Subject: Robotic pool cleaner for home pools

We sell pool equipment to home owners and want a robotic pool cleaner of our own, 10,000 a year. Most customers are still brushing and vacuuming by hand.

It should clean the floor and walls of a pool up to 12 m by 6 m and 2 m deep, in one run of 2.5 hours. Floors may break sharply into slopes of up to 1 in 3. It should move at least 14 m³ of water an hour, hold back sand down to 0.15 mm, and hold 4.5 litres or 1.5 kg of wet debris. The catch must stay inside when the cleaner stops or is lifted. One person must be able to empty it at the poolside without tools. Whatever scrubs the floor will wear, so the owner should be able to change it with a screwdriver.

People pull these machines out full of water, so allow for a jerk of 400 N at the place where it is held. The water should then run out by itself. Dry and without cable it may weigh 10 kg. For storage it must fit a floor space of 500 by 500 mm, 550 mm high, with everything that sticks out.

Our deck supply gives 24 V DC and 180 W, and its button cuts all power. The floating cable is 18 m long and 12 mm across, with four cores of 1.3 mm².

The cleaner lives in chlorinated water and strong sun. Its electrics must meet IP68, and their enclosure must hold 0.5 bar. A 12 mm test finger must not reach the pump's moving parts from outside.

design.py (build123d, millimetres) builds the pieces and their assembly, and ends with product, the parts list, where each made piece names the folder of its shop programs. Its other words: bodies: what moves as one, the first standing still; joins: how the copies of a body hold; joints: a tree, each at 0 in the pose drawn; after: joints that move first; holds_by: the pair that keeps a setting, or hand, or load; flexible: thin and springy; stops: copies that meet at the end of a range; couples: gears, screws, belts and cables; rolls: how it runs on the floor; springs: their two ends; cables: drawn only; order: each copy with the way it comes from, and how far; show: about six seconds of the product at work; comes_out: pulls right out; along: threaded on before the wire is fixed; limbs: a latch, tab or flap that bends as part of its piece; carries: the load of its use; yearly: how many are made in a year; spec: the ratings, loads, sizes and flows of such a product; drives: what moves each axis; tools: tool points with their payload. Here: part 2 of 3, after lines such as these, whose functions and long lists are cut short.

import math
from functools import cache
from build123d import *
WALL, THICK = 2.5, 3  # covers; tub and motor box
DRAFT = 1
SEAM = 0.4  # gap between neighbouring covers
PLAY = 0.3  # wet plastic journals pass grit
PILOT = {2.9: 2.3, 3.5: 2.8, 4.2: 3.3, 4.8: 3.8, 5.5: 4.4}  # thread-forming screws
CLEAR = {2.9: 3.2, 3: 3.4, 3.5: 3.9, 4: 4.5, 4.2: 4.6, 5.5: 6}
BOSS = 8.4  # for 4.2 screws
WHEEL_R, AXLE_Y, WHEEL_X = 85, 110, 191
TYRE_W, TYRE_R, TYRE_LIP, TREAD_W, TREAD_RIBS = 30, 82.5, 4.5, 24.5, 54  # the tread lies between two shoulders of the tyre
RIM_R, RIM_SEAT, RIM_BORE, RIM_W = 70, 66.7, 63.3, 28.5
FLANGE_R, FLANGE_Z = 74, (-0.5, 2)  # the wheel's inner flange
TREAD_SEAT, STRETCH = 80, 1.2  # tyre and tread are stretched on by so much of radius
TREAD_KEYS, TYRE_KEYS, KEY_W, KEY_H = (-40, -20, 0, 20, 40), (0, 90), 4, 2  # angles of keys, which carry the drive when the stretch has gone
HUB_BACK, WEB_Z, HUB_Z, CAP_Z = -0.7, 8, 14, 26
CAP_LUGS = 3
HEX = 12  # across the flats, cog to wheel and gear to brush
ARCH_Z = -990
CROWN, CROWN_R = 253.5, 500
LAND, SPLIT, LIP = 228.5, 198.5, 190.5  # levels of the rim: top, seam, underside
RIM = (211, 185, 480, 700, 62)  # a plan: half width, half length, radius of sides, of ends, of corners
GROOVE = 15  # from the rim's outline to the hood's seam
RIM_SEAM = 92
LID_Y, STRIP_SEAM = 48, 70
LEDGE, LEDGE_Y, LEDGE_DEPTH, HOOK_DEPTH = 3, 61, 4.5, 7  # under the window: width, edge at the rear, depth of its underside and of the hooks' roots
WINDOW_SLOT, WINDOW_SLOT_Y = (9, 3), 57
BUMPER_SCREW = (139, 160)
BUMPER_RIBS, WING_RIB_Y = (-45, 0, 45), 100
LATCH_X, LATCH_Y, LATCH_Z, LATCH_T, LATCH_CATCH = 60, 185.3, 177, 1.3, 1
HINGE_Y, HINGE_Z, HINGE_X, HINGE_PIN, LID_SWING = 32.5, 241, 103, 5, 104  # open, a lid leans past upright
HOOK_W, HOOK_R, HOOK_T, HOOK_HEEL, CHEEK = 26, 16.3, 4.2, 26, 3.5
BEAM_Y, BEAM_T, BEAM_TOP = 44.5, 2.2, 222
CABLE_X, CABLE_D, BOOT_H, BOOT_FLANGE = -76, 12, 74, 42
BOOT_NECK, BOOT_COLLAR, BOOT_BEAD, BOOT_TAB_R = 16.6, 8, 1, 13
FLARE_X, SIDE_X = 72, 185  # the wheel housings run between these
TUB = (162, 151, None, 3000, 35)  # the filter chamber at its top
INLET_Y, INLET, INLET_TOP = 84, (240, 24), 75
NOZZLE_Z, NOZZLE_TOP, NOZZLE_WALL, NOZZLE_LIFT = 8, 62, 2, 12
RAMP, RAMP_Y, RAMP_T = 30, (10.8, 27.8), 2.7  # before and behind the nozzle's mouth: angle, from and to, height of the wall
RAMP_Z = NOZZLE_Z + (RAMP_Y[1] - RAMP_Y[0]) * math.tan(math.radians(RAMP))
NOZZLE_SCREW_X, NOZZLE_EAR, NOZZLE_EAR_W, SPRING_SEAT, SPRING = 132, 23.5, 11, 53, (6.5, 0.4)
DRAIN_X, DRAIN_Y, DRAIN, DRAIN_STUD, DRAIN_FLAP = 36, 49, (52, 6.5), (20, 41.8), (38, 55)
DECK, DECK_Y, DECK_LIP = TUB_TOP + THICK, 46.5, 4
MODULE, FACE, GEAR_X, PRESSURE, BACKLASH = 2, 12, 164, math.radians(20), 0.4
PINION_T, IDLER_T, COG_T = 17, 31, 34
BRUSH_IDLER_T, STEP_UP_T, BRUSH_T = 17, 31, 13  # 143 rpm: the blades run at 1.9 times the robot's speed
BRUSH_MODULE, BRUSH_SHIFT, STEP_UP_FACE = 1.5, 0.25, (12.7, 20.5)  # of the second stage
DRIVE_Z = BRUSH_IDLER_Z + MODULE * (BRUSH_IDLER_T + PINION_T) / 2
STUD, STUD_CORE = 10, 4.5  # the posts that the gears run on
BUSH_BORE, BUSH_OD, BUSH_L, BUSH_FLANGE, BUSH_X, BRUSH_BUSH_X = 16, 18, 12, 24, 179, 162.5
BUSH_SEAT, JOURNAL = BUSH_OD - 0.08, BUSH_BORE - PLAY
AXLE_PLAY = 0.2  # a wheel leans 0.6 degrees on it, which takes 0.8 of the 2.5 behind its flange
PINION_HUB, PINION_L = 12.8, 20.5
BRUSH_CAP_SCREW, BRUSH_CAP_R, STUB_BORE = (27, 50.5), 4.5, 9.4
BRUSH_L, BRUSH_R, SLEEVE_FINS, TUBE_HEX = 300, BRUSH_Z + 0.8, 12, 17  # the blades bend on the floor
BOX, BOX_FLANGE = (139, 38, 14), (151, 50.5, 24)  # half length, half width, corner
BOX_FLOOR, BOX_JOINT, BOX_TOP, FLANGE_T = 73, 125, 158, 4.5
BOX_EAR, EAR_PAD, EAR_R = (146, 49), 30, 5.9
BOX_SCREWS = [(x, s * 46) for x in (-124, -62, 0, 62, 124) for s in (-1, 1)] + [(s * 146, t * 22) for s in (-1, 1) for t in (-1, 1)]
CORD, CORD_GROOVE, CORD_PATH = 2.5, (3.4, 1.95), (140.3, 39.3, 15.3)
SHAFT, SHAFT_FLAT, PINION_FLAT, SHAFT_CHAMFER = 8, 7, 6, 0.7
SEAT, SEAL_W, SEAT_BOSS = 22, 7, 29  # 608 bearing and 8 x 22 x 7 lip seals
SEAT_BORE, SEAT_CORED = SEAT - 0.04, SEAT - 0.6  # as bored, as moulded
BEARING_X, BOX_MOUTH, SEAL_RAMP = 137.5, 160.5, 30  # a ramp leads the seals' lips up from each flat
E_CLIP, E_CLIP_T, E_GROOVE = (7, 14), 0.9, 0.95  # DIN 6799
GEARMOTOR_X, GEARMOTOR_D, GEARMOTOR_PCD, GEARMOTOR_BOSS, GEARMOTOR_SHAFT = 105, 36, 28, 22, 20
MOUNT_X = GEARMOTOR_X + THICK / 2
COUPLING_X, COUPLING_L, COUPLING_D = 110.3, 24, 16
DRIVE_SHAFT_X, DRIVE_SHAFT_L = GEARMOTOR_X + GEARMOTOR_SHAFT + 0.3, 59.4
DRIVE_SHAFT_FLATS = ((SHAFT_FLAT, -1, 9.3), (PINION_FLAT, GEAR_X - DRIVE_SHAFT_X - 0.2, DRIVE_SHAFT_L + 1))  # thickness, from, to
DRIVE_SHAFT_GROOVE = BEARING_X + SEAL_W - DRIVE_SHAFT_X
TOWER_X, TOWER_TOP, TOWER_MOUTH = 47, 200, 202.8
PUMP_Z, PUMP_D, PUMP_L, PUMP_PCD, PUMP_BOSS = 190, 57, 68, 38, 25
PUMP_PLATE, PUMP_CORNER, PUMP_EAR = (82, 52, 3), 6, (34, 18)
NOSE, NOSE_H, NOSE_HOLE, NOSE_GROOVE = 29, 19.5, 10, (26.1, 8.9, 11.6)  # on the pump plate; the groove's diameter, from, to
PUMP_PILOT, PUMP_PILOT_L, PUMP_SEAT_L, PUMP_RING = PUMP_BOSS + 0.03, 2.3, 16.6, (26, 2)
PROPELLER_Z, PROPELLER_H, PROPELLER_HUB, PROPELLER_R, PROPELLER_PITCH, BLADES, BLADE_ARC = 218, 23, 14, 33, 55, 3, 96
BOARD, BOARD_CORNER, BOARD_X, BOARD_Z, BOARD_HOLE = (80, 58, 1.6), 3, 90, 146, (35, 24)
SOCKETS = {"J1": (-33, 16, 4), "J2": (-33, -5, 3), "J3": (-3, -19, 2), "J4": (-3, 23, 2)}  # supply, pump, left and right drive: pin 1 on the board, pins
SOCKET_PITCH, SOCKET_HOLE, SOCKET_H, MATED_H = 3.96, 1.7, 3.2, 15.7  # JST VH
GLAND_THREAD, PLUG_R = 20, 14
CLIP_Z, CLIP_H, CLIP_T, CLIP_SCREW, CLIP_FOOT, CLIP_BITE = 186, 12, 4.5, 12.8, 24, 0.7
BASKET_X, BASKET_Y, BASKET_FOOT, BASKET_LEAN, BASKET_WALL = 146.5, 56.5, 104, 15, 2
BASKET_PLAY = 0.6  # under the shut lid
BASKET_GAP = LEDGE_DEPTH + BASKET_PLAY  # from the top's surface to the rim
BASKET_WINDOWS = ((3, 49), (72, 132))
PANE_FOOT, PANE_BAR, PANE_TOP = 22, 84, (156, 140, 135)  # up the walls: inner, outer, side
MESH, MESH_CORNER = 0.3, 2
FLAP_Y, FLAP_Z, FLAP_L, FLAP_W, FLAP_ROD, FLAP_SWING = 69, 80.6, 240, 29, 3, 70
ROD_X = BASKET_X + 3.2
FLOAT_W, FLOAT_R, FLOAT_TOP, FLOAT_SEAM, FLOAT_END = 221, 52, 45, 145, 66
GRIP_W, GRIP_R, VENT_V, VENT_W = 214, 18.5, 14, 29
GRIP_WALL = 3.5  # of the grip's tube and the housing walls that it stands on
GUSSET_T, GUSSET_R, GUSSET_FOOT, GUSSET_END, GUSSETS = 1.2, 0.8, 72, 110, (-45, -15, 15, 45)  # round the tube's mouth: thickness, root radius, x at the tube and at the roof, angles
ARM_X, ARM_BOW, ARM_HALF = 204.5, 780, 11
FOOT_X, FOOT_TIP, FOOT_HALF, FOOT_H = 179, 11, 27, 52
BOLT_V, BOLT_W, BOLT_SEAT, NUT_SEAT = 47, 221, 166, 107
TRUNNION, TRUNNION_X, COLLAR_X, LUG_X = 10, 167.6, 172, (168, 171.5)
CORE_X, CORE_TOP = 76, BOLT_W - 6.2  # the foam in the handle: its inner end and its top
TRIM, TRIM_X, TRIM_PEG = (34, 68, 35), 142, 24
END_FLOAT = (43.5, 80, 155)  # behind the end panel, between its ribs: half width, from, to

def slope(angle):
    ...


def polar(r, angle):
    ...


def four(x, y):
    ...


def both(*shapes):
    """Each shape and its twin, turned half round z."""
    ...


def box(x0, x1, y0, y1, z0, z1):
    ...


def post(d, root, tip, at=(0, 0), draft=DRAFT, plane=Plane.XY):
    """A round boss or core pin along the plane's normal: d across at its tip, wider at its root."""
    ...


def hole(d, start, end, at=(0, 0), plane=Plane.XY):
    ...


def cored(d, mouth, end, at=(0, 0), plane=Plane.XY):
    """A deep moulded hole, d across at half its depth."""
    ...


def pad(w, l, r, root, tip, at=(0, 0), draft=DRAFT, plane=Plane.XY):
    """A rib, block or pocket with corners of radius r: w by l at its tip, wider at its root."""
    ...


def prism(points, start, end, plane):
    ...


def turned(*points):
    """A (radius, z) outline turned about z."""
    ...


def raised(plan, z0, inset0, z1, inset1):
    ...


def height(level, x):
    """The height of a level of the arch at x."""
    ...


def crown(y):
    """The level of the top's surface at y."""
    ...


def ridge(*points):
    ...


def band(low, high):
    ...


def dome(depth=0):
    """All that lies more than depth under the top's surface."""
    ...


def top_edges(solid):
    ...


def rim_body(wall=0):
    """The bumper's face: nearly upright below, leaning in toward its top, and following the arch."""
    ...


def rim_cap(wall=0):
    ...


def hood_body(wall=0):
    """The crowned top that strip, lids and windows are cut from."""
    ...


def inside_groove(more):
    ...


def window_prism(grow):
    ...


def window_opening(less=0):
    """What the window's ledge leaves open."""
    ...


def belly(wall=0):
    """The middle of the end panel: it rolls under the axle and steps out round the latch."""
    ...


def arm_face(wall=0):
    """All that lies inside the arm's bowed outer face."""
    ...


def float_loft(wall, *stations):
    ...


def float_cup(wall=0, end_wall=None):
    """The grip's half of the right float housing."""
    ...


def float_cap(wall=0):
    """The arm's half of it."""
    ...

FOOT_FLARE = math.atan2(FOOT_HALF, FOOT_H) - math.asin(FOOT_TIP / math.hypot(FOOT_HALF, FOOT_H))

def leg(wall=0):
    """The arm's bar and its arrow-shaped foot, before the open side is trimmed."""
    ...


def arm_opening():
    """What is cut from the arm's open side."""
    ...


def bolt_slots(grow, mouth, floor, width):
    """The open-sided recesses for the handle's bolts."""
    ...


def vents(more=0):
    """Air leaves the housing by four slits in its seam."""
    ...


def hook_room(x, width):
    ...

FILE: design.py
def hook(x):
    """A goose-neck hinge of the front lid: a band curls round the strip's edge, two cheeks carry the pins, and the heel stops on the frame's beam."""
    near, far, pin, top = HOOK_R, HOOK_R + HOOK_T, HINGE_PIN / 2, crown(LID_Y + 7)
    turn = math.radians(LID_SWING - 90) - math.asin((BEAM_Y - BEAM_T / 2 - HINGE_Y - 0.07) / HOOK_HEEL)
    heel, toe = polar(HOOK_HEEL, turn), (HOOK_HEEL * math.cos(turn) - 0.1, -1)
    section = Plane((x, -HINGE_Y, HINGE_Z), x_dir=(0, 1, 0), z_dir=(1, 0, 0))
    with BuildPart() as part:
        with BuildSketch(section):
            with BuildLine():
                Polyline((-near, 0), (-near - 0.2, 10), (-far - 0.2, 10), (-far, 0))
                ThreePointArc((-far, 0), (0, -far), polar(far, turn))
                Polyline(polar(far, turn), heel, toe, (math.sqrt(near**2 - 1), -1))
                ThreePointArc((math.sqrt(near**2 - 1), -1), (0, -near), (-near, 0))
            make_face()
        extrude(amount=HOOK_W, both=True)
        add(ridge((-LID_Y - 4, top - 3), (2 - LEDGE_Y, top - 3.6), (2.3 - LEDGE_Y, top - HOOK_DEPTH), (-LID_Y - 4, top - HOOK_DEPTH)))
        for limit in (hook_room(x, HOOK_W), dome(1)):
            add(limit, mode=Mode.INTERSECT)
        with BuildPart(mode=Mode.ADD):
            with BuildSketch(section):
                Polygon((0, 0.1 - pin), (17, -9.5), polar(far, turn), heel, toe, (near + 1, -1), (near - 2, pin - 1), (0, pin - 0.1), align=None)
            extrude(amount=HOOK_W, both=True)
            add(hook_room(x, HOOK_W + 2 * CHEEK), mode=Mode.INTERSECT)
            add(hole(HINGE_PIN, x - HOOK_W / 2 - CHEEK - 4, x + HOOK_W / 2 + CHEEK + 4, (-HINGE_Y, HINGE_Z), Plane.YZ))
            add(hook_room(x, HOOK_W), mode=Mode.SUBTRACT)
    return part.solid()


def bumper_foot():
    """The height at which the bumper's bosses stand on the lid."""
    return height(LAND, BUMPER_SCREW[0]) - 6.5


def lid_skirt(more=0, foot=DECK):
    """All inside the lid's edge, or with more inside its skirt."""
    return raised(RIM, foot, GROOVE + SEAM + more, 240, GROOVE + 2 * SEAM + more)


def make_lid_frame():
    (x, y), foot, edge = BUMPER_SCREW, bumper_foot(), crown(LID_Y)
    with BuildPart() as lid:
        add(lid_skirt())
        add(band(150, LAND), mode=Mode.INTERSECT)
        # The bumper is screwed to two bosses on the skirt, and lies on ribs before and behind them, which take the latch's pull
        with BuildPart(mode=Mode.ADD):
            add([pad(2, 30, 0, DECK, 230, (at, -y - 5), 0.6) for at in BUMPER_RIBS])
            add([pad(30, 2, 0, DECK, 230, (s * SIDE_X, -WING_RIB_Y), 0.6) for s in (-1, 1)])
            add(lid_skirt(-5), mode=Mode.INTERSECT)
            add(band(150, LAND - WALL), mode=Mode.INTERSECT)
        for s in (-1, 1):
            add([post(6.4, DECK, foot, (s * x, -y)), pad(3.6, 8, 0, DECK, foot, (s * x, 5 - y))])
            add(post(PILOT[2.9] - 0.1, foot + 1, DECK - 1, (s * x, -y), 0.7), mode=Mode.SUBTRACT)
        with BuildPart(mode=Mode.SUBTRACT):
            add([raised(RIM, DECK - 1, GROOVE + 2.4, 240, GROOVE + 3.1), box(-250, 250, -RIM_SEAM - SEAM / 2, 200, 190, 270)])
            add(band(150, LAND - WALL), mode=Mode.INTERSECT)
        with BuildPart(mode=Mode.ADD):
            add(hood_body())
            add(band(150, LAND - WALL), mode=Mode.SUBTRACT)
        add(hood_body(WALL), mode=Mode.SUBTRACT)
        # the rear edge is bevelled to swing clear of the strip
        add(box(-250, 250, -LID_Y, 200, 190, 270), mode=Mode.SUBTRACT)
        add(ridge((0.2 - LID_Y, edge - 0.16), (-LID_Y - 1.8, edge - 3.46), (0.2 - LID_Y, edge - 4)) & box(-160, 160, -60, 0, 200, 260), mode=Mode.SUBTRACT)
        with BuildPart(mode=Mode.ADD):  # the window's ledge
            add(window_prism(2.2))
            add(dome(1), mode=Mode.INTERSECT)
            add(dome(LEDGE_DEPTH), mode=Mode.SUBTRACT)
        with BuildPart(mode=Mode.SUBTRACT):
            add(window_prism(0.2))
            add(dome(WALL), mode=Mode.SUBTRACT)
        add(window_opening(), mode=Mode.SUBTRACT)
        add(pad(WINDOW_SLOT[0] - 0.6, WINDOW_SLOT[1] - 0.6, 0.5, crown(WINDOW_SLOT_Y) - WALL - 0.5, crown(WINDOW_SLOT_Y) - 1.2, (0, -WINDOW_SLOT_Y)))  # locates the window
        # the seam is wider by 1 at the hooks
        add([box(s * HINGE_X - HOOK_W / 2, s * HINGE_X + HOOK_W / 2, -LID_Y - 1, 0, 230, 260) for s in (-1, 1)], mode=Mode.SUBTRACT)
        add([hook(s * HINGE_X) for s in (-1, 1)])
    return lid.part


def make_window():
    """It is welded to its ledge, and stiffens the lid."""
    with BuildPart() as window:
        add(window_prism(0))
        add(dome(), mode=Mode.INTERSECT)
        add(dome(WALL), mode=Mode.SUBTRACT)
        add(pad(*WINDOW_SLOT, 0.8, CROWN, CROWN - 8, (0, -WINDOW_SLOT_Y), 0), mode=Mode.SUBTRACT)
    return window.part


def make_end_bumper():
    (x, y), foot = BUMPER_SCREW, bumper_foot()
    with BuildPart() as bumper:
        add(rim_cap())
        add(box(-250, 250, -RIM_SEAM - SEAM / 2, 250, 100, 260), mode=Mode.SUBTRACT)
        for room in (band(110, SPLIT), rim_cap(WALL), inside_groove(0)):
            add(room, mode=Mode.SUBTRACT)
        # the latch tab hangs in the end panel's recess
        with BuildPart(mode=Mode.ADD):
            add(prism([(-LATCH_Y, LATCH_Z), (LATCH_T - LATCH_Y - 0.2, LATCH_Z), (LATCH_T - LATCH_Y, SPLIT - 1.5), (5 - LATCH_Y, SPLIT - 1.5), (5 - LATCH_Y, SPLIT + 0.5), (0.22 - LATCH_Y, SPLIT + 0.5)], -70, 70, Plane.YZ))
            add(pad(2 * LATCH_X, 40, 0, SPLIT + 3, LATCH_Z - 2, (0, -RIM[1])), mode=Mode.INTERSECT)
            add(rim_body(WALL - 0.5), mode=Mode.SUBTRACT)
        inner, tip = 0.8 - LATCH_Y, LATCH_T + SEAM + LATCH_CATCH - LATCH_Y
        add(prism([(inner, LATCH_Z + 0.2), (tip - 1.5, LATCH_Z + 0.2), (tip, LATCH_Z + 2.3), (tip, LATCH_Z + 2.9), (inner, LATCH_Z + 2.9)], -12, 12, Plane.YZ))
        with BuildPart(mode=Mode.ADD):
            add([post(8, LAND, foot, (s * x, -y)) for s in (-1, 1)])
            add(band(200, LAND - 1), mode=Mode.INTERSECT)
        for s in (-1, 1):
            add([post(6, LAND, foot + 2.5, (s * x, -y)), hole(CLEAR[2.9], foot - 1, foot + 3, (s * x, -y))], mode=Mode.SUBTRACT)
    return bumper.part


def boot_base(*points):
    """The boot's flange lies with the arch."""
    return turned(*points).rotate(Axis.Y, math.degrees(math.asin(CABLE_X / (CROWN - ARCH_Z))))


def make_boot():
    """Its origin lies on the strip's surface. It is pushed into the grille's collar last, and is pulled up the cable to reach the screw under it."""
    flange, neck, bead = BOOT_FLANGE / 2, BOOT_NECK / 2 - 0.05, -BOOT_COLLAR - 0.15
    with BuildPart() as boot:
        add(boot_base((0, 8), (11, 8), (13, 7.2), (14.2, 5.6), (14.5, 3.8), (flange - 1.5, 2.6), (flange, 1.2), (flange, 0), (0, 0)))
        add(turned((0, 2), (11.8, 2), (8.5, BOOT_H - 0.6), (7.9, BOOT_H), (0, BOOT_H)))
        add(turned((0, 2), (neck, 2), (neck, bead), (neck + BOOT_BEAD, bead), (neck + BOOT_BEAD, bead - 1), (neck - 0.4, bead - 4), (0, bead - 4)))
        add(post(CABLE_D, bead - 5, BOOT_H + 1, draft=0.5), mode=Mode.SUBTRACT)
    return boot.part


# ---------------------------------------------------------------- handle

def make_handle_arm():
    bolts = [(s * BOLT_V, BOLT_W) for s in (-1, 1)]
    with BuildPart() as arm:
        add(leg())
        add(arm_opening(), mode=Mode.SUBTRACT)
        add(float_cap())
        add([float_cap(WALL), leg(WALL)], mode=Mode.SUBTRACT)
        with BuildPart(mode=Mode.ADD):
            add(bolt_slots(2, ARM_X, BOLT_SEAT - THICK, 8.6))
            add([post(8.6, BOLT_SEAT - 1, FLOAT_SEAM, at, plane=Plane.YZ) for at in bolts])
            add(float_cap(1), mode=Mode.INTERSECT)
        # the trunnion in its collar, and ribs that tie it into the foot
        with BuildPart(mode=Mode.ADD):
            add(post(2 * FOOT_TIP - 1.6, ARM_X - 2.2, COLLAR_X, draft=0.6, plane=Plane.YZ))
            add(post(2 * FOOT_TIP - 5.6, COLLAR_X - 1, ARM_X, draft=0.6, plane=Plane.YZ), mode=Mode.SUBTRACT)
        add([post(TRUNNION, ARM_X - 1.5, COLLAR_X, draft=0.6, plane=Plane.YZ), hole(TRUNNION, TRUNNION_X, COLLAR_X, plane=Plane.YZ)])
        add(hole(E_CLIP[0], TRUNNION_X - E_GROOVE, TRUNNION_X, plane=Plane.YZ))  # the head of a screw makes it a groove for the clip
        with BuildPart(mode=Mode.ADD):
            add(pad(1.8, 36, 0, ARM_X - 1.5, COLLAR_X + 0.5, (0, 9), 0.6, Plane.YZ))
            add([pad(2 * (FOOT_TIP - 1.2 + w * math.tan(FOOT_FLARE)), 2, 0, ARM_X - 1.5, COLLAR_X + 0.3, (0, w), 0.6, Plane.YZ) for w in (0, 15, 27)])
            add(box(150, FOOT_X + 0.5, -40, 40, -20, 60) - hole(2 * FOOT_TIP - 3.5, 149, 181, plane=Plane.YZ), mode=Mode.SUBTRACT)
        # two ribs carry the bar's flanges down into the foot
        add([pad(1.6, FOOT_H, 0, ARM_X - 2, FOOT_X + 0.2, (s * 7, FOOT_H / 2 + 6.4), 0.6, Plane.YZ).rotate(Axis.X, -2.4 * s) for s in (-1, 1)])
        add(bolt_slots(0, ARM_X, BOLT_SEAT, 8.6), mode=Mode.SUBTRACT)
        add(vents(), mode=Mode.SUBTRACT)
        add([cored(CLEAR[4], FLOAT_SEAM - 1, BOLT_SEAT + 1, at, Plane.YZ) for at in bolts], mode=Mode.SUBTRACT)
        add(cored(PILOT[4.8], TRUNNION_X - 2, ARM_X - 4, plane=Plane.YZ), mode=Mode.SUBTRACT)
    return arm.part


def grip_tube(wall=0):
    """The right half of the grip; it flares into the housing."""
    r, end = GRIP_R - wall, FLOAT_END + wall
    with BuildPart() as tube:
        with BuildSketch(Plane.XZ):
            with BuildLine():
                Polyline((end + 5, GRIP_W + r + 3.6), (end + 5, GRIP_W), (0, GRIP_W), (0, GRIP_W + r), (end - 4, GRIP_W + r + 0.7))
                RadiusArc((end - 4, GRIP_W + r + 0.7), (end + 0.2, GRIP_W + r + 3.6), -4.6)
                Line((end + 0.2, GRIP_W + r + 3.6), (end + 5, GRIP_W + r + 3.6))
            make_face()
        revolve(axis=Axis((0, 0, GRIP_W), (1, 0, 0)))
    return tube.solid()


def gusset(end, reach):
    """A rib over the tube's mouth, whose edge slopes out to x = end, so far from the tube's axis."""
    foot = GRIP_W + GRIP_R - GRIP_WALL / 2
    with BuildPart() as rib:
        add(pad(GUSSET_T, FLOAT_R, 0, FLOAT_END - 2, end, (0, foot + FLOAT_R / 2), 0.6, Plane.YZ))
        add(prism([(GUSSET_FOOT, foot - 2), (end + 1, foot - 2), (end + 1, GRIP_W + reach)], -5, 5, Plane.XZ), mode=Mode.SUBTRACT)
    return rib.solid()


def make_grip():
    bolts = [(s * BOLT_V, BOLT_W) for s in (-1, 1)]
    with BuildPart() as grip:
        add([float_cup(), grip_tube()])
        add([float_cup(WALL, GRIP_WALL), grip_tube(GRIP_WALL)], mode=Mode.SUBTRACT)
        with BuildPart(mode=Mode.ADD):
            add(bolt_slots(2, FLOAT_END, NUT_SEAT + THICK, 7.3))
            add([post(9, NUT_SEAT + 1, FLOAT_SEAM, at, 0.6, Plane.YZ) for at in bolts])
            add(float_cup(1), mode=Mode.INTERSECT)
        with BuildPart(mode=Mode.ADD):  # gussets tie the tube into the housing's roof and floor; the lower ones stop short of the foam
            for rib, turn in ((gusset(GUSSET_END, FLOAT_R), 0), (gusset(CORE_X - 0.5, GRIP_R + 4), 180)):
                add([rib.rotate(Axis((0, 0, GRIP_W), (1, 0, 0)), turn + angle) for angle in GUSSETS])
            add(float_cup(1) + grip_tube(1), mode=Mode.INTERSECT)
        fillet(grip.edges(Select.NEW), GUSSET_R)
        add(bolt_slots(0, FLOAT_END - 1, NUT_SEAT, 7.3), mode=Mode.SUBTRACT)
        add([cored(CLEAR[4] + 0.1, FLOAT_SEAM + 1, NUT_SEAT - 1, at, Plane.YZ) for at in bolts], mode=Mode.SUBTRACT)
        mirror(about=Plane.YZ)
    return grip.part


def make_handle_float():
    """Closed-cell foam, wedged under the bolt bosses; the rest of the housing floods through the groove in its keel."""
    squeezed, keel = WALL - 0.15, FLOAT_W - FLOAT_R + 8.5
    with BuildPart() as core:
        add(float_loft(squeezed, CORE_X, FLOAT_SEAM, ARM_X + 5))
        add(arm_face(squeezed), mode=Mode.INTERSECT)
        for end, r in ((0, 8), (-1, 6)):
            fillet(core.faces().sort_by(Axis.X)[end].edges(), r)
        add(prism([(50, 150), (210, 150), (210, CORE_TOP - 1.7), (FLOAT_SEAM, CORE_TOP), (50, CORE_TOP - 2.5)], -60, 60, Plane.XZ), mode=Mode.INTERSECT)
        with BuildPart(mode=Mode.SUBTRACT):
            for x, half, top in ((CORE_X - 6, 6, keel + 15), (FLOAT_SEAM, 5, keel), (ARM_X, 6, keel + 2)):
                with BuildSketch(Plane.YZ.offset(x)):
                    Polygon((-half, 150), (half, 150), (half, top), (-half, top), align=None)
            loft(ruled=True)
    return core.part


# ---------------------------------------------------------------- wheels

def cap_lugs(width, root, tip):
    return [pad(14, width, 0, root, tip, (RIM_BORE, 0)).rotate(Axis.Z, 360 * k / CAP_LUGS) for k in range(CAP_LUGS)]


def lug_slots():
    with BuildPart() as slots:
        add(turned((RIM_BORE - 4.3, -3), (RIM_BORE + 0.55, -3), (RIM_BORE + 0.25, CAP_Z + 0.1), (RIM_BORE - 4, CAP_Z + 0.1)))
        add(cap_lugs(12.6, -4, CAP_Z + 1), mode=Mode.INTERSECT)
    return slots.solids()


def keys(angles, seat, root, tip, low, high, more=0):
    """Ridges or grooves along a seat, at these angles and opposite them; root and tip are measured from the seat."""
    half = lambda r: KEY_W / 2 + more - abs(r - root) * slope(10)
    key = prism([(seat + r, s * half(r)) for r, s in ((root, -1), (tip, -1), (tip, 1), (root, 1))], low, high, Plane.XY)
    return both(*[key.rotate(Axis.Z, angle) for angle in angles])


def make_wheel():
    back, seat = FLANGE_Z
    with BuildPart() as wheel:
        add(turned((RIM_BORE + 0.5, back), (FLANGE_R - 0.8, back), (FLANGE_R, back + 0.8), (FLANGE_R, seat - 0.2), (RIM_SEAT, seat), (RIM_SEAT, RIM_W - 3), (RIM_R, RIM_W - 2.8), (RIM_R, RIM_W), (RIM_BORE + 0.8, RIM_W),
                   (RIM_BORE + 0.2, RIM_W - 0.6), (RIM_BORE, WEB_Z + THICK), (9.6, WEB_Z + THICK), (9.5, HUB_Z), (0, HUB_Z), (0, HUB_BACK), (9.5, HUB_BACK), (9.7, WEB_Z), (RIM_BORE + 0.3, WEB_Z)))
        add(keys(TYRE_KEYS, RIM_SEAT, -0.5, KEY_H, seat - 1, RIM_W - 1))
        rib = pad(RIM_BORE - 7, 1.7, 0, WEB_Z + 1, 2, (RIM_BORE / 2 + 4.8, 0))
        add([rib.rotate(Axis.Z, 30 + 60 * k) for k in range(6)])
        add([hexagon(HEX + 0.1, HUB_BACK - 1, HUB_Z - WALL), hole(CLEAR[5.5], 0, HUB_Z + 1)], mode=Mode.SUBTRACT)
        # lugs keep the cap in; their undersides are moulded through slots in the web
        add(lug_slots(), mode=Mode.SUBTRACT)
        with BuildPart(mode=Mode.ADD):
            add(turned((RIM_BORE + 1, CAP_Z + 0.1), (RIM_BORE - 1.3, CAP_Z + 0.1), (RIM_BORE - 1.3, CAP_Z + 0.7), (RIM_BORE + 0.2, RIM_W - 0.2), (RIM_BORE + 1, RIM_W - 0.2)))
            add(cap_lugs(12, 0, RIM_W), mode=Mode.INTERSECT)
    return wheel.part


def hexagon(flats, root, tip, draft=0.5):
    """A hexagon spigot or socket, flats across at its tip."""
    with BuildPart() as part:
        for z, size in ((root, flats + 2 * abs(tip - root) * slope(draft)), (tip, flats)):
            with BuildSketch(Plane.XY.offset(z)):
                RegularPolygon(size / 2, 6, major_radius=False)
        loft(ruled=True)
    return part.solid()


def make_tyre():
    seat = FLANGE_Z[1]
    with BuildPart() as tyre:
        with BuildSketch(Plane.XZ) as section:
            Polygon((RIM_SEAT - STRETCH, seat), (FLANGE_R, seat - 0.1), (FLANGE_R + 0.1, 0), (TYRE_R - 0.4, 0), (TYRE_R, TYRE_LIP - 0.1), (TREAD_SEAT, TYRE_LIP), (TREAD_SEAT, TREAD_W), (TYRE_R, TREAD_W),
                    (TYRE_R - 0.5, TYRE_W), (RIM_R + 3, TYRE_W), (RIM_R + 0.1, RIM_W), (RIM_R, RIM_W - 2.9), (RIM_SEAT - STRETCH, RIM_W - 3), align=None)
            fillet(section.vertices().group_by(Axis.Y)[-1], 4)
            fillet(section.vertices().group_by(Axis.Y)[0].sort_by(Axis.X)[-1], 3)
        revolve(axis=Axis.Z)
        add(keys(TYRE_KEYS, RIM_SEAT, -2, KEY_H + 0.1, 0, RIM_W, 0.35), mode=Mode.SUBTRACT)
        add(keys(TREAD_KEYS, TREAD_SEAT, 0.5, -KEY_H, TYRE_LIP + 0.1, TREAD_W - 0.1, 0.5), mode=Mode.SUBTRACT)
    return tyre.part


def make_tread():
    inner = TYRE_LIP + 0.05
    with BuildPart() as tread:
        add(turned((TREAD_SEAT - STRETCH, inner), (WHEEL_R - 1, inner), (WHEEL_R, inner + 1.5), (WHEEL_R, TREAD_W - 2), (WHEEL_R - 1.3, TREAD_W), (TREAD_SEAT - STRETCH + 0.2, TREAD_W)))
        add(keys(TREAD_KEYS, TREAD_SEAT - STRETCH, 0.5, -KEY_H + 0.5, inner + 0.1, TREAD_W - 0.2))
        with PolarLocations(WHEEL_R + 1.7, TREAD_RIBS):
            Cylinder(3.5, 3 * TREAD_W, mode=Mode.SUBTRACT)
    return tread.part


def cap_body(wall=0):
    r, floor = RIM_BORE - 0.55 - wall, WEB_Z + THICK - wall
    with BuildPart() as cap:
        with BuildSketch(Plane.XZ) as section:
            with BuildLine():
                Polyline((0, 24.5 - wall), (0, floor), (r + 0.3, floor), (r, CAP_Z - 1.3 * wall), (r - 1.5, CAP_Z - 1.3 * wall), (48, 19 - wall), (44 - wall / 3, 22 - wall))
                TangentArc((0, 24.5 - wall), (44 - wall / 3, 22 - wall), tangent=(1, 0))
            make_face()
            fillet([v for v in section.vertices() if 40 < v.X < 50], 3)
        revolve(axis=Axis.Z)
    return cap.solid()


def make_hub_cap():
    with BuildPart() as cap:
        add(cap_body())
        add(cap_body(2), mode=Mode.SUBTRACT)
        add(pad(10, 10, 1, CAP_Z + 1, CAP_Z - 4.5, (RIM_BORE, 0)).rotate(Axis.Z, 180 / CAP_LUGS), mode=Mode.SUBTRACT)  # to prise it off
    return cap.part


# ---------------------------------------------------------------- gear train and brush

def root_r(teeth, module=MODULE, shift=0):
    return module * (teeth / 2 - 1.25 + shift)


def toothed(teeth, start, end, module=MODULE, shift=0):
    """Involute teeth along z, drafted toward their end; a tooth lies on +x."""
    pitch = module * teeth / 2
    base, root, tip = pitch * math.cos(PRESSURE), root_r(teeth, module, shift), pitch + (1 + shift) * module
    involute = lambda r: math.tan(math.acos(base / r)) - math.acos(base / r)
    half = lambda r: (module * (math.pi + 4 * shift * math.tan(PRESSURE)) - BACKLASH) / (4 * pitch) + involute(pitch) - involute(max(r, base))
    foot = max(base, root + 0.4 * module)
    with BuildPart() as gear:
        with BuildSketch():
            with BuildLine():
                for k in range(teeth):
                    at = lambda r, side, k=k: polar(r, 2 * math.pi * k / teeth + side * half(r))
                    for side in (-1, 1):
                        ThreePointArc(at(foot, side), at((foot + tip) / 2, side), at(tip, side))
                    Line(at(tip, -1), at(tip, 1))
                    Polyline(at(foot, 1), *[polar(root, 2 * math.pi * (k + 0.5) / teeth + s * 0.425 * module / root) for s in (-1, 1)], at(foot, -1, k + 1))
            make_face()
        extrude(amount=abs(end - start), taper=0.5)
    return gear.solid().moved(Location((0, 0, start), (0 if end > start else 180, 0, 0)))


def recess(root, hub, face, floor):
    """Cores a gear out between its rim and its hub."""
    return post(2 * root - 5, face, floor) - post(hub, floor, face)


def gear_blank(teeth, hub):
    """Teeth on a rim, a web in the middle and a hub."""
    with BuildPart() as gear:
        add(toothed(teeth, 0, FACE))
        add([recess(root_r(teeth), hub, face, floor) for face, floor in ((-0.1, (FACE - THICK) / 2), (FACE + 0.1, (FACE + THICK) / 2))], mode=Mode.SUBTRACT)
    return gear.solid()


def d_bore(flat, start, end, draft=0, play=0.03):
    """A bore for an 8 mm shaft with a flat toward +x; it is tightest at its end."""
    with BuildPart() as bore:
        add(post(SHAFT + 2 * play, start, end, draft=draft))
        add(pad(20, 20, 0, start, end, (flat - SHAFT / 2 + play - 10, 0), draft), mode=Mode.INTERSECT)
    return bore.solid()


def make_pinion():
    """Its long hub spreads the torque along the shaft's flat, and runs in the side plate."""
    with BuildPart() as pinion:
        add([gear_blank(PINION_T, PINION_HUB + 0.3), post(PINION_HUB, FACE - 1, PINION_L, draft=0.5)])
        add([d_bore(PINION_FLAT, mouth, PINION_L / 2, 0.5) for mouth in (-1, PINION_L + 1)], mode=Mode.SUBTRACT)
    return pinion.part


def make_idler():
    with BuildPart() as idler:
        add(gear_blank(IDLER_T, STUD + 5))
        add(post(STUD + PLAY, -1, FACE + 1, draft=0.5), mode=Mode.SUBTRACT)
    return idler.part


def make_brush_idler():
    """Two gears in one: the pinion drives the small one, and the large one the brush."""
    step, end = STEP_UP_FACE
    with BuildPart() as idler:
        add([toothed(BRUSH_IDLER_T, step, 0), toothed(STEP_UP_T, step, end, BRUSH_MODULE, -BRUSH_SHIFT)])
        add([recess(root_r(BRUSH_IDLER_T), STUD + 5, -0.1, step), recess(root_r(STEP_UP_T, BRUSH_MODULE, -BRUSH_SHIFT), STUD + 5, end + 0.1, step + THICK)], mode=Mode.SUBTRACT)
        add(post(STUD + 0.1, -1, end + 1, draft=0.5), mode=Mode.SUBTRACT)
    return idler.part


def make_cog():
    """Wheel gear and stub axle in one: it runs on the tub's post and in the side plate's bush."""
    shoulder, journal, end = BUSH_X - 1.2 - GEAR_X, BUSH_X + BUSH_L - 0.9 - GEAR_X, WHEEL_X + HUB_Z - WALL - GEAR_X
    with BuildPart() as cog:
        add(gear_blank(COG_T, BUSH_BORE + 1.6))
        add([post(BUSH_BORE + 1.55, FACE - 1, shoulder), post(BUSH_BORE - AXLE_PLAY - 0.14, shoulder, journal, draft=0.5), hexagon(HEX, journal, end)])
        add([post(STUD - 0.3 + AXLE_PLAY, -1, FACE + 4.5, draft=0.5), post(STUD - 1, FACE, journal - 3), cored(PILOT[5.5], journal - 4, end + 1)], mode=Mode.SUBTRACT)
    return cog.part


def brush_stub(top):
    """Journal and hexagon spigot, from top downward; z = 0 is the gears' inner face."""
    journal = BRUSH_BUSH_X - BUSH_L - 0.2 - GEAR_X
    return [post(JOURNAL - 0.1, top, journal, draft=0.5), hexagon(HEX - 0.2, journal, journal - 18)]


def stub_core(more=0):
    """The pin of the brush cap runs in its mouth."""
    end, step = STEP_UP_FACE[1], BRUSH_BUSH_X - BUSH_L + THICK - GEAR_X
    return [post(STUB_BORE - 0.8 + more, end + 1, step - more / 2, draft=0.8), post(6 + more, step + 1, step - 18 - more / 2)]


def make_brush_gear():
    start = FACE - 0.5
    with BuildPart() as gear:
        add([toothed(BRUSH_T, start, STEP_UP_FACE[1], BRUSH_MODULE, BRUSH_SHIFT), *brush_stub(start)])
        add(stub_core(), mode=Mode.SUBTRACT)
    return gear.part


def make_brush_plug():
    """It is pulled out by its head."""
    head = STEP_UP_FACE[1] - THICK
    with BuildPart() as plug:
        add([post(BUSH_FLANGE - 3, head, head + THICK), *brush_stub(head)])
        add(stub_core(), mode=Mode.SUBTRACT)
    return plug.part


def make_brush_tube():
    with BuildPart() as tube:
        with BuildSketch():
            RegularPolygon(TUBE_HEX / 2, 6, major_radius=False)
            RegularPolygon((HEX + PLAY) / 2, 6, major_radius=False, mode=Mode.SUBTRACT)
        extrude(amount=BRUSH_L / 2, both=True)
    return tube.part


def make_brush_sleeve():
    """Soft blades that sweep the floor; it is stretched over the tube."""
    with BuildPart() as sleeve:
        with BuildSketch():
            RegularPolygon(TUBE_HEX / 2 + WALL, 6, major_radius=False)
            with PolarLocations(0, SLEEVE_FINS, 180 / SLEEVE_FINS):
                Polygon((9, -1), (BRUSH_R, -0.6), (BRUSH_R, 0.6), (9, 1), align=None)
            RegularPolygon(TUBE_HEX / 2 - 0.1, 6, major_radius=False, mode=Mode.SUBTRACT)
        extrude(amount=BRUSH_L / 2, both=True)
    return sleeve.part

# ---------------------------------------------------------------- motor box

def tray(half, end, wall=0):
    """A drafted box, 2 * half long, from the joint of the motor box to a floor or roof."""
    end -= math.copysign(wall, end - BOX_JOINT)
    less = wall + abs(end - BOX_JOINT) * slope(DRAFT)
    with BuildPart() as part:
        add(pad(2 * (half - less), 2 * (BOX[1] - less), BOX[2] - less, BOX_JOINT, end))
        fillet(part.faces().sort_by(Axis.Z)[0 if end < BOX_JOINT else -1].edges(), 4.5 - wall)
    return part.solid()


def box_flange(end):
    return pad(2 * BOX_FLANGE[0], 2 * BOX_FLANGE[1], BOX_FLANGE[2], BOX_JOINT, end)


def cord_path(grow=0):
    with BuildSketch() as plan:
        RectangleRounded(2 * (CORD_PATH[0] + grow), 2 * (CORD_PATH[1] + grow), CORD_PATH[2] + grow)
    return plan.face().translate((0, 0, BOX_JOINT))


def seat_holes(bore, floor, mouth, at=(0, 0), plane=Plane.XY):
    """A seat for bearing and seals, with its lead-in."""
    return [hole(bore, floor, mouth + 1, at, plane), post(SEAT_CORED - 0.2, mouth + 0.1, mouth - 1.9, at, 20, plane)]


def make_motor_box(bore=SEAT_BORE):
    ledge, shaft, ends = BOX_JOINT - FLANGE_T, (0, DRIVE_Z), Plane.YZ
    with BuildPart() as case:
        add([tray(BOX[0], BOX_FLOOR), box_flange(ledge)])
        add([post(7, ledge + 1, ledge - 7, at) for at in BOX_SCREWS])
        add([pad(EAR_PAD, EAR_PAD, EAR_R, BOX_JOINT, ledge, at) for at in four(*[v + EAR_R - EAR_PAD / 2 for v in BOX_EAR])])
        add(both(post(SEAT_BOSS - 0.8, BOX[0] - 2, BOX_MOUTH, shaft, plane=ends)))
        add(tray(BOX[0], BOX_FLOOR, THICK), mode=Mode.SUBTRACT)
        with BuildPart(mode=Mode.ADD):  # pairs of ribs take the motor mounts
            add([pad(1.6, 6, 0, BOX_FLOOR + 2, ledge, (x + s * 2.8, y), 0.5) for x, y in four(MOUNT_X, BOX[1] - 4) for s in (-1, 1)])
            add(tray(BOX[0], BOX_FLOOR, 1), mode=Mode.INTERSECT)
        extrude(cord_path(CORD_GROOVE[0] / 2) - cord_path(-CORD_GROOVE[0] / 2), -CORD_GROOVE[1], mode=Mode.SUBTRACT)
        add(both(*seat_holes(bore, BEARING_X, BOX_MOUTH, shaft, ends), hole(SEAT - 4, BOX[0] - 5, BOX[0] + 1, shaft, ends)), mode=Mode.SUBTRACT)
        add([hole(PILOT[3.5], ledge - 8, BOX_JOINT + 1, at) for at in BOX_SCREWS], mode=Mode.SUBTRACT)
        add([hole(CLEAR[4.2], ledge - 1, BOX_JOINT + 1, at) for at in four(*BOX_EAR)], mode=Mode.SUBTRACT)
    return case.part


def board_screws():
    return [(BOARD_X + x, y) for x, y in four(*BOARD_HOLE)]


def clip_feet():
    return [(CABLE_X, s * CLIP_FOOT) for s in (-1, 1)]


def make_box_cover():
    roof, plate = TOWER_TOP - THICK, PUMP_Z + PUMP_PLATE[2]
    with BuildPart() as cover:
        add([tray(BOX[0], BOX_TOP), tray(TOWER_X, TOWER_TOP), box_flange(BOX_JOINT + FLANGE_T)])
        add([post(NOSE + 2 * THICK, roof, TOWER_MOUTH), *[post(7, roof, TOWER_TOP + 6.5, at) for at in four(*PUMP_EAR)]])
        add([post(BOSS + 0.6, BOX_TOP - 1, CLIP_Z, at) for at in clip_feet()])
        add([tray(BOX[0], BOX_TOP, THICK), tray(TOWER_X, TOWER_TOP, THICK)], mode=Mode.SUBTRACT)
        add([post(7, roof + 1, plate, at) for at in four(*PUMP_EAR)])
        add([post(6, BOX_TOP - 1, BOARD_Z, at) for at in board_screws()])
        with BuildPart(mode=Mode.ADD):  # ribs hold the motor mounts down
            add([pad(1.8, 6, 0, BOX_TOP - 1, BOX_JOINT, at, 0.5) for at in four(MOUNT_X, BOX[1] - 3.5)])
            add(tray(BOX[0], BOX_TOP, 1), mode=Mode.INTERSECT)
        add([hole(NOSE + 0.1, roof, TOWER_MOUTH + 1), post(NOSE, roof - 1, roof + 1.5, draft=20)], mode=Mode.SUBTRACT)
        add([h for at in clip_feet() for h in (cored(PILOT[4.2], CLIP_Z + 1, CLIP_Z - 15, at), post(4.6, BOX_TOP - 4, CLIP_Z - 18, at))], mode=Mode.SUBTRACT)
        add(hole(GLAND_THREAD + 0.2, BOX_TOP - 4, BOX_TOP + 1, (CABLE_X, 0)), mode=Mode.SUBTRACT)
        add([hole(CLEAR[3.5], BOX_JOINT - 1, BOX_JOINT + 6, at) for at in BOX_SCREWS], mode=Mode.SUBTRACT)
        add([hole(PILOT[3.5], plate - 1, TOWER_TOP + 4, at) for at in four(*PUMP_EAR)], mode=Mode.SUBTRACT)
        add([hole(PILOT[2.9], BOARD_Z - 1, BOX_TOP - THICK + 0.5, at) for at in board_screws()], mode=Mode.SUBTRACT)
    return cover.part


def clip_bore():
    """Three ribs bite into the cable's jacket."""
    r = CABLE_D / 2
    ribs = [point for k in (1, 3, 5) for z in [k * CLIP_H / 6] for point in ((r, z - 1), (r - CLIP_BITE, z - 0.25), (r - CLIP_BITE, z + 0.25), (r, z + 1))]
    return turned((0, -1), (r, -1), *ribs, (r, CLIP_H + 1), (0, CLIP_H + 1))


def make_cable_clip():
    """One of two like jaws, which are screwed together round the cable and down on the cover's pillars, so that no pull reaches the gland. Its origin lies on the cable's axis."""
    toe, screw = CLIP_FOOT + 5, CLIP_H / 2
    with BuildPart() as jaw:
        add([pad(1.8, 2 * toe - 4, 0, 0, CLIP_H, (s * 6.2, 0), 0.6) for s in (-1, 1)])
        add(prism([(0, 0), (-toe, 0), (-toe, THICK), (-CABLE_D, CLIP_H), (0, CLIP_H)], -10, 10, Plane.YZ), mode=Mode.INTERSECT)
        add([post(CABLE_D + 7, 0, CLIP_H, draft=0.6), pad(2 * CLIP_SCREW + BOSS, 2 * CLIP_T, 1.5, 0, CLIP_H, draft=0.6)])
        add([pad(BOSS - 0.6, 2 * CABLE_D + 4, 1.5, 0, CLIP_H, (-CLIP_SCREW, 0), 0.6), pad(CABLE_D + 8, 2 * toe, 2, 0, THICK)])
        add([box(-40, 40, 0, 40, -1, 20), clip_bore(), hole(CLEAR[4.2], -1, THICK + 1, (0, -CLIP_FOOT))], mode=Mode.SUBTRACT)
        add([hole(CLEAR[4.2], -1, 6, (CLIP_SCREW, screw), Plane.XZ), cored(PILOT[4.2], -1, CABLE_D, (-CLIP_SCREW, screw), Plane.XZ)], mode=Mode.SUBTRACT)
    return jaw.part


def gearmotor_screws():
    return [polar(GEARMOTOR_PCD / 2, k * math.pi / 2) for k in range(4)]


def make_motor_mount():
    """It stands on the floor of the box, with its origin on the motor's face; its wedged edges fill the drafted slots."""
    low, high = BOX_FLOOR + THICK - DRIVE_Z, BOX_JOINT - 0.1 - DRIVE_Z
    half = lambda v: BOX[1] - THICK - 0.15 - (high - v) * slope(DRAFT)
    wedge = (high - low) * slope(0.5)
    with BuildPart() as mount:
        with BuildSketch() as face:
            Polygon((-half(low), low), (half(low), low), (half(high), high), (-half(high), high), align=None)
            chamfer(face.vertices().group_by(Axis.Y)[0], 2)
        extrude(amount=THICK + 2 * wedge, both=True)
        with BuildPart(mode=Mode.INTERSECT):
            add(box(-40, 40, low, high, 0, THICK))
            add([prism([(low, 0), (high, -wedge), (high, THICK + wedge), (low, THICK)], s * (BOX[1] - 8), s * 40, Plane.YZ) for s in (-1, 1)])
        add([hole(GEARMOTOR_BOSS + 0.1, -1, THICK + 1), *[hole(CLEAR[3], -1, THICK + 1, at) for at in gearmotor_screws()]], mode=Mode.SUBTRACT)
    return mount.part


def coupling_bore(beyond):
    with BuildPart() as bore:
        add(d_bore(SHAFT_FLAT, -beyond, COUPLING_L + beyond))
        fillet(bore.edges().filter_by(Axis.Z).group_by(Axis.X)[-1], 0.3)
    return bore.solid()


def make_coupling():
    with BuildPart() as coupling:
        add(hole(COUPLING_D, 0, COUPLING_L))
        add(coupling_bore(1), mode=Mode.SUBTRACT)
        add([d_bore(SHAFT_FLAT, mouth, end, 45, 0.2) for mouth, end in ((-0.5, 0.5), (COUPLING_L + 0.5, COUPLING_L - 0.5))], mode=Mode.SUBTRACT)  # lead-ins
    return coupling.part


def ramped_flat(flat, start, end):
    """What is cut from a shaft for a flat toward +x that seals are slid over."""
    floor = flat - SHAFT / 2
    return prism([(floor, start), (floor, end), (SHAFT, end), (SHAFT, start - (SHAFT - floor) / slope(SEAL_RAMP))], SHAFT, -SHAFT, Plane.XZ)


def make_drive_shaft():
    """From the coupling at z = 0 through bearing and seals to the pinion. The bearing is pressed on up to a clip; the seals go on last, from the pinion's end, over a sleeve."""
    (flat, start, end), outer = DRIVE_SHAFT_FLATS
    with BuildPart() as shaft:
        add(hole(SHAFT, 0, DRIVE_SHAFT_L))
        chamfer(shaft.edges().filter_by(GeomType.CIRCLE), SHAFT_CHAMFER)
        add([box(flat - SHAFT / 2, SHAFT, -SHAFT, SHAFT, start, end), ramped_flat(*outer)], mode=Mode.SUBTRACT)
        add(hole(SHAFT + 1, DRIVE_SHAFT_GROOVE, DRIVE_SHAFT_GROOVE + E_GROOVE) - hole(E_CLIP[0], 0, DRIVE_SHAFT_L), mode=Mode.SUBTRACT)
    return shaft.part


def pump_screws():
    return [polar(PUMP_PCD / 2, (k + 0.5) * math.pi / 2) for k in range(4)]


def nose_outline():
    """From the plate's top up the nose: the O-ring's groove and a lead-in."""
    r, (groove, low, high) = NOSE / 2, NOSE_GROOVE
    return [(r, PUMP_PLATE[2]), (r, low), (groove / 2, low), (groove / 2, high), (r, high), (r, NOSE_H - 1.5), (r - 0.6, NOSE_H)]


def nose_bore():
    """From the motor's face up: its pilot, a lead-in, the seals' seat, and a lip that keeps silt off them."""
    pilot, seat = PUMP_PILOT / 2, SEAT_BORE / 2
    return [(pilot + 0.4, 0), (pilot, 0.4), (pilot, PUMP_PILOT_L), (seat + 0.4, PUMP_PILOT_L), (seat, PUMP_PILOT_L + 1), (seat, PUMP_SEAT_L), (NOSE_HOLE / 2, PUMP_SEAT_L)]


def make_pump_plate():
    """One bore centres the motor and holds both seals, with grease between them. The nose stands out of the box in the pump's flow, and sheds the motor's 23 W at a rise of about 17 K."""
    with BuildPart() as plate:
        with BuildSketch():
            RectangleRounded(*PUMP_PLATE[:2], PUMP_CORNER)
            for places, d in ((pump_screws(), CLEAR[4]), (four(*PUMP_EAR), CLEAR[3.5])):
                with Locations(*places):
                    Circle(d / 2, mode=Mode.SUBTRACT)
        extrude(amount=PUMP_PLATE[2])
        add(turned((0, PUMP_PLATE[2]), *nose_outline(), (0, NOSE_H)))
        add([turned((0, 0), *nose_bore(), (0, PUMP_SEAT_L)), hole(NOSE_HOLE, 1, NOSE_H + 1)], mode=Mode.SUBTRACT)
    return plate.part


def blade(inner, outer, under, over, beyond=0):
    """A left-handed helical blade, so far under and over its middle surface."""
    with BuildPart() as part:
        for k in range(7):
            angle = (BLADE_ARC + 2 * beyond) * (k - 3) / 6
            middle = PROPELLER_H / 2 - PROPELLER_PITCH * angle / 360
            with BuildSketch(Plane.XZ.rotated((0, 0, angle))):
                Polygon((inner, middle - under), (outer, middle - under * 0.8), (outer, middle + over * 0.8), (inner, middle + over), align=None)
        loft()
    return part.solid()


def make_propeller():
    floor = PROPELLER_H - THICK
    with BuildPart() as propeller:
        add(post(PROPELLER_HUB, 0, PROPELLER_H, draft=0.6))
        fillet(top_edges(propeller.part), 2.5)
        with BuildPart(mode=Mode.SUBTRACT):  # under the blades the hub is drawn downward
            add([blade(PROPELLER_HUB / 2 - 2, PROPELLER_HUB, 30, 0, -0.3).rotate(Axis.Z, 360 * k / BLADES) for k in range(BLADES)])
            add(post(PROPELLER_HUB - 0.7, PROPELLER_H, -1, draft=0.6), mode=Mode.SUBTRACT)
        add([blade(PROPELLER_HUB / 2 - 1, PROPELLER_R, 1.5, 1.5).rotate(Axis.Z, 360 * k / BLADES) for k in range(BLADES)])
        add([d_bore(SHAFT_FLAT, -1, floor, 0.5), hole(CLEAR[3], floor - 1, PROPELLER_H + 1), post(3, PROPELLER_H + 0.1, PROPELLER_H - 1.9, draft=45)], mode=Mode.SUBTRACT)
    return propeller.part


def make_board():
    with BuildPart() as board:
        with BuildSketch():
            RectangleRounded(*BOARD[:2], BOARD_CORNER)
            with Locations(*four(*BOARD_HOLE)):
                Circle(CLEAR[2.9] / 2, mode=Mode.SUBTRACT)
            with Locations(*[(x, y - k * SOCKET_PITCH) for x, y, pins in SOCKETS.values() for k in range(pins)]):
                Circle(SOCKET_HOLE / 2, mode=Mode.SUBTRACT)
        extrude(amount=BOARD[2])
    return board.part


# ---------------------------------------------------------------- filters and inlets

def basket_walls():
    """The outside of the front basket's inner, outer and right walls: x along the wall, y up it, z inward."""
    lean, draft = math.radians(BASKET_LEAN), math.radians(0.6)
    return (Plane((0, -BASKET_Y, INLET_TOP), x_dir=(1, 0, 0), z_dir=(0, -math.cos(draft), math.sin(draft))),
            Plane((0, -BASKET_FOOT, INLET_TOP), x_dir=(-1, 0, 0), z_dir=(0, math.cos(lean), math.sin(lean))),
            Plane((BASKET_X, 0, INLET_TOP), x_dir=(0, -1, 0), z_dir=(-math.cos(draft), 0, math.sin(draft))))


@cache
def basket_body(wall=0):
    inner, outer, side = (plane.offset(wall) for plane in basket_walls())
    with BuildPart() as body:
        add(box(0, 160, -170, -40, INLET_TOP + wall, 260))
        for plane in (inner, outer, side):
            split(bisect_by=plane)
        mirror(about=Plane.YZ)
        fillet([e for e in body.edges() if e.length > 100 and abs(e.tangent_at(0.5).Z) > 0.9], 10 - wall)
    return body.solid()


def side_pane(low, high, margin):
    """The corners of a pane in the side wall, between two heights."""
    near, far = BASKET_Y + margin, lambda v: BASKET_FOOT - margin + v * slope(BASKET_LEAN)
    return [(near, low), (far(low), low), (far(high), high), (near, high)]


def basket_windows():
    """For the inner, outer and right walls, the outlines of their windows."""
    rows = lambda top: ((PANE_FOOT, PANE_BAR - 3), (PANE_BAR + 3, top))
    panes = lambda top: [[(s * a, low), (s * b, low), (s * b, high), (s * a, high)][::s] for a, b in BASKET_WINDOWS for s in (-1, 1) for low, high in rows(top)]
    return panes(PANE_TOP[0]), panes(PANE_TOP[1]), [side_pane(low, high, 14.5) for low, high in rows(PANE_TOP[2])]


def basket_top(more=0, sides=True):
    """All under the basket's rim, which follows the lid's ledge, hooks and window closely, so that the flow goes through the mesh and not over it."""
    with BuildPart() as top:
        add([box(-95, 95, -170, -120, 200, 260), *[box(s * 130, s * 160, -121, -LEDGE_Y - 0.8, 200, 260) for s in (-1, 1) if sides]])
        add(dome(WALL + BASKET_PLAY - more), mode=Mode.INTERSECT)
        add(dome(BASKET_GAP - more))
        with BuildPart(mode=Mode.SUBTRACT):
            add([box(s * (HINGE_X - HOOK_W / 2 - 0.6), s * (HINGE_X + HOOK_W / 2 + 0.6), -LEDGE_Y, -40, 200, 260) for s in (-1, 1)])
            add(dome(HOOK_DEPTH + BASKET_PLAY - more), mode=Mode.SUBTRACT)
    return top.part


def make_basket():
    floor, rod = INLET_TOP + BASKET_WALL, (-FLAP_Y, FLAP_Z)
    chimney = INLET[1] / 2 + THICK + 0.6
    with BuildPart() as basket:
        add(basket_body())
        add(basket_top(), mode=Mode.INTERSECT)
        with BuildPart(mode=Mode.ADD):  # ears to lift it by
            add(box(-BASKET_X - 9, BASKET_X + 9, -118, -BASKET_Y - 14, 200, 260))
            add(dome(BASKET_GAP), mode=Mode.INTERSECT)
            add(dome(BASKET_GAP + BASKET_WALL), mode=Mode.SUBTRACT)
        add(basket_body(BASKET_WALL), mode=Mode.SUBTRACT)
        for plane, panes in zip(basket_walls(), basket_windows()):
            with BuildSketch(plane) as cuts:
                for corners in panes:
                    Polygon(*corners, align=None)
                fillet(cuts.vertices(), 3)
            cut = extrude(cuts.sketch, THICK, dir=(plane.z_dir.X, plane.z_dir.Y, 0), both=True, mode=Mode.PRIVATE)
            add([cut, cut.mirror(Plane.YZ)] if plane.origin.X else cut, mode=Mode.SUBTRACT)
        # lips set it on the chimney, and cheeks keep the flap in place
        add([pad(2 * 100, 1.5, 0, INLET_TOP + 1, INLET_TOP - 3, (0, -INLET_Y + s * (chimney + 0.75) + (s > 0) * 0.6)) for s in (-1, 1)])
        add([pad(1.5, 12, 0, INLET_TOP + 1, INLET_TOP - 3, (s * (INLET[0] / 2 + THICK + 1.2), -INLET_Y)) for s in (-1, 1)])
        add([pad(1.5, 14, 0, floor - 1, floor + 3, (s * (FLAP_L / 2 + 1.3), -INLET_Y)) for s in (-1, 1)])
        add([pad(INLET[0] - 6, INLET[1] - 2, 5, INLET_TOP - 1, floor + 1, (0, -INLET_Y)), hole(FLAP_ROD + 0.1, -160, 160, rod, Plane.YZ)], mode=Mode.SUBTRACT)
    return basket.part


def mesh_outline(wall):
    """A sheet of mesh for the inner (0), outer (1) or side (2) wall."""
    half, low, high = BASKET_WINDOWS[-1][1] + 3.5, PANE_FOOT - 3, PANE_TOP[wall] + 3
    return side_pane(low, high, 11) if wall == 2 else [(-half, low), (half, low), (half, high), (-half, high)]


def make_mesh(wall):
    with BuildPart() as mesh:
        with BuildSketch() as sheet:
            Polygon(*mesh_outline(wall), align=None)
            fillet(sheet.vertices(), MESH_CORNER)
        extrude(amount=MESH)
    return mesh.part


def make_inner_mesh():
    return make_mesh(0)


def make_outer_mesh():
    return make_mesh(1)


def make_side_mesh():
    return make_mesh(2)


def make_inlet_flap():
    """A check valve: the flow lifts it until its heel meets the floor. Its origin lies on the rod, its length along z."""
    drop, heel = FLAP_Z - INLET_TOP - BASKET_WALL, 9
    with BuildPart() as flap:
        with BuildSketch():
            Circle(drop - 0.3)
            Polygon((0, -drop), (0, 1.5 - drop), (-FLAP_W, 1.5 - drop), (-FLAP_W, -drop), align=None)
            with Locations(Rot(0, 0, FLAP_SWING - math.degrees(math.asin(drop / math.hypot(heel, 0.75)) - math.atan2(0.75, heel)))):
                Rectangle(heel, 1.5, align=(Align.MIN, Align.CENTER))
            Circle((FLAP_ROD + 0.4) / 2, mode=Mode.SUBTRACT)
        extrude(amount=FLAP_L / 2, both=True)
    return flap.part


def make_flap_rod():
    with BuildPart() as rod:
        add(hole(FLAP_ROD, -ROD_X, ROD_X))
    return rod.part


def nozzle_bore(grow=0, root=NOZZLE_Z - 1):
    less = NOZZLE_WALL - grow + (NOZZLE_TOP - NOZZLE_Z) * slope(0.6)
    return pad(INLET[0] - 2 * less, INLET[1] - 2 * less, 6 - less, root, NOZZLE_TOP, (0, -INLET_Y), 0.6)


def ramps(low, high):
    """A shallow V along the nozzle, between two heights over its underside."""
    near, far = RAMP_Y
    under = [(-far, RAMP_Z), (-near, NOZZLE_Z), (near, NOZZLE_Z), (far, RAMP_Z)]
    outline = [(y - INLET_Y, z + up) for up, way in ((low, 1), (high, -1)) for y, z in under[::way]]
    return prism(outline, -INLET[0] / 2 - 0.4, INLET[0] / 2 + 0.4, Plane.YZ)


def make_nozzle():
    """It hangs on two screws, whose heads lie in the tub's floor. A drain cover lifts it by its ramps, against 2 N of spring at most, long before a wheel lifts."""
    web = [(-1, NOZZLE_Z + 1), (0.4, NOZZLE_Z + 1), (0.4, NOZZLE_Z + RAMP_T), (0.7, NOZZLE_EAR + 1), (-1, NOZZLE_EAR + 1)]  # under each ear
    with BuildPart() as nozzle:
        add([nozzle_bore(NOZZLE_WALL, NOZZLE_Z + 1.5), ramps(0, RAMP_T)])
        add(pad(2 * (NOZZLE_SCREW_X + 6), NOZZLE_EAR_W, 3, NOZZLE_EAR, NOZZLE_EAR + WALL, (0, -INLET_Y)))
        for s in (-1, 1):
            add(prism([(s * (INLET[0] / 2 + x), z) for x, z in web], INLET_Y - NOZZLE_EAR_W / 2, INLET_Y + NOZZLE_EAR_W / 2, Plane.XZ))
            add(hole(CLEAR[4.2] + 0.2, NOZZLE_EAR - 1, NOZZLE_EAR + 4, (s * NOZZLE_SCREW_X, -INLET_Y)), mode=Mode.SUBTRACT)
        add(nozzle_bore(), mode=Mode.SUBTRACT)
    return nozzle.part


def make_drain_flap():
    """Suction holds it shut; it sags open when the robot is lifted out. Its origin lies between its studs, on the floor's underside."""
    stud = turned((0, -1), (2, -1), (2, THICK), (2.7, THICK), (2.7, THICK + 0.6), (1.3, THICK + 3), (0, THICK + 3))
    with BuildPart() as flap:
        with BuildSketch():
            with Locations((0, sum(DRAIN_FLAP) / 2 - DRAIN_STUD[1])):
                RectangleRounded(DRAIN[0] + 8, DRAIN_FLAP[1] - DRAIN_FLAP[0], 3)
        extrude(amount=-1.5)
        with Locations((-DRAIN_STUD[0], 0), (DRAIN_STUD[0], 0)):
            add(stud)
    return flap.part


def make_trim_float():
    with BuildPart() as block:
        add(pad(*TRIM[:2], 6, 0, TRIM[2], draft=2))
        fillet(top_edges(block.part), 4)
        add([post(3.8, -1, 16, (0, s * TRIM_PEG)) for s in (-1, 1)], mode=Mode.SUBTRACT)
    return block.part


def make_end_float():
    """Foam that is glued into the end panel; it is trimmed to the robot's weight in water."""
    half, low, high = END_FLOAT
    with BuildPart() as block:
        add(box(-half, half, -RIM[1], -TUB[1], low, high))
        add(belly(WALL), mode=Mode.INTERSECT)
    return block.part


def make_nozzle_spring():
    with BuildPart() as spring:
        add(hole(SPRING[0], 0, SPRING_SEAT - NOZZLE_EAR - WALL))
        Hole(SPRING[0] / 2 - SPRING[1])
    return spring.part


# ---------------------------------------------------------------- bought parts

def cross_recess(d, top):
    return [pad(w * d, l * d, 0, top + 0.1, top - 0.5 * d, draft=a) for w, l, a in ((0.5, 0.16, 3), (0.16, 0.5, 3))]


def make_tapping_screw(d, length):
    with BuildPart() as screw:
        add(turned((0, -length), (0.1 * d, -length), (d / 2, 0.8 * d - length), (d / 2, 0), (0.95 * d, 0), (0.95 * d, 0.48 * d), (0.83 * d, 0.69 * d), (0.62 * d, 0.83 * d), (0, 0.83 * d)))
        add(cross_recess(d, 0.83 * d), mode=Mode.SUBTRACT)
    return screw.part


def make_pan_screw(d, length):
    """ISO 7045."""
    head, high = {3: (2.8, 2.4), 4: (4, 3.1)}[d]
    with BuildPart() as screw:
        add(turned((0, -length), (0.39 * d, -length), (d / 2, 0.12 * d - length), (d / 2, 0), (head, 0), (head, 0.45 * high), (0.86 * head, 0.78 * high), (0.6 * head, high), (0, high)))
        add(cross_recess(d, high), mode=Mode.SUBTRACT)
    return screw.part


def make_propeller_screw():
    """ISO 10642 M3 x 10."""
    with BuildPart() as screw:
        add(turned((0, -10), (1.2, -10), (1.5, -9.7), (1.5, -1.86), (3.36, 0), (0, 0)))
        add(hexagon(2, 0.1, -1.3), mode=Mode.SUBTRACT)
    return screw.part


def make_lock_nut():
    """ISO 10511 M4."""
    with BuildPart() as nut:
        with BuildSketch():
            RegularPolygon(3.5, 6, major_radius=False)
        extrude(amount=3.2)
        add(turned((0, 0), (3.5, 0), (4.3, 0.45), (4.3, 2.75), (3.5, 3.2), (0, 3.2)), mode=Mode.INTERSECT)
        add(turned((0, 3.2), (3.3, 3.2), (3.3, 4.5), (2.8, 5), (0, 5)))
        Hole(2)
    return nut.part


def make_washer(bore, d, thick):
    with BuildPart() as washer:
        add(hole(d, 0, thick))
        Hole(bore / 2)
    return washer.part


def make_rod_clip():
    """A push-on retaining washer; its teeth bite the rod."""
    r = FLAP_ROD / 2 - 0.03
    with BuildPart() as clip:
        add(turned((r, 1.1), (3.2, 0), (4.85, 0), (4.85, 0.2), (3.25, 0.2), (r, 1.35)))
    return clip.part


def make_e_clip():
    """DIN 6799, 7; it is open toward +x."""
    with BuildPart() as clip:
        add(make_washer(*E_CLIP, E_CLIP_T))
        add(box(0, E_CLIP[1], -2.95, 2.95, -1, 2), mode=Mode.SUBTRACT)
    return clip.part


def make_pump_ring():
    """An O-ring."""
    bore, cord = PUMP_RING
    with BuildPart() as ring:
        Torus((bore + cord) / 2, cord / 2)
    return ring.part


def make_bearing_inner():
    """608."""
    return make_washer(SHAFT, 12.5, SEAL_W)
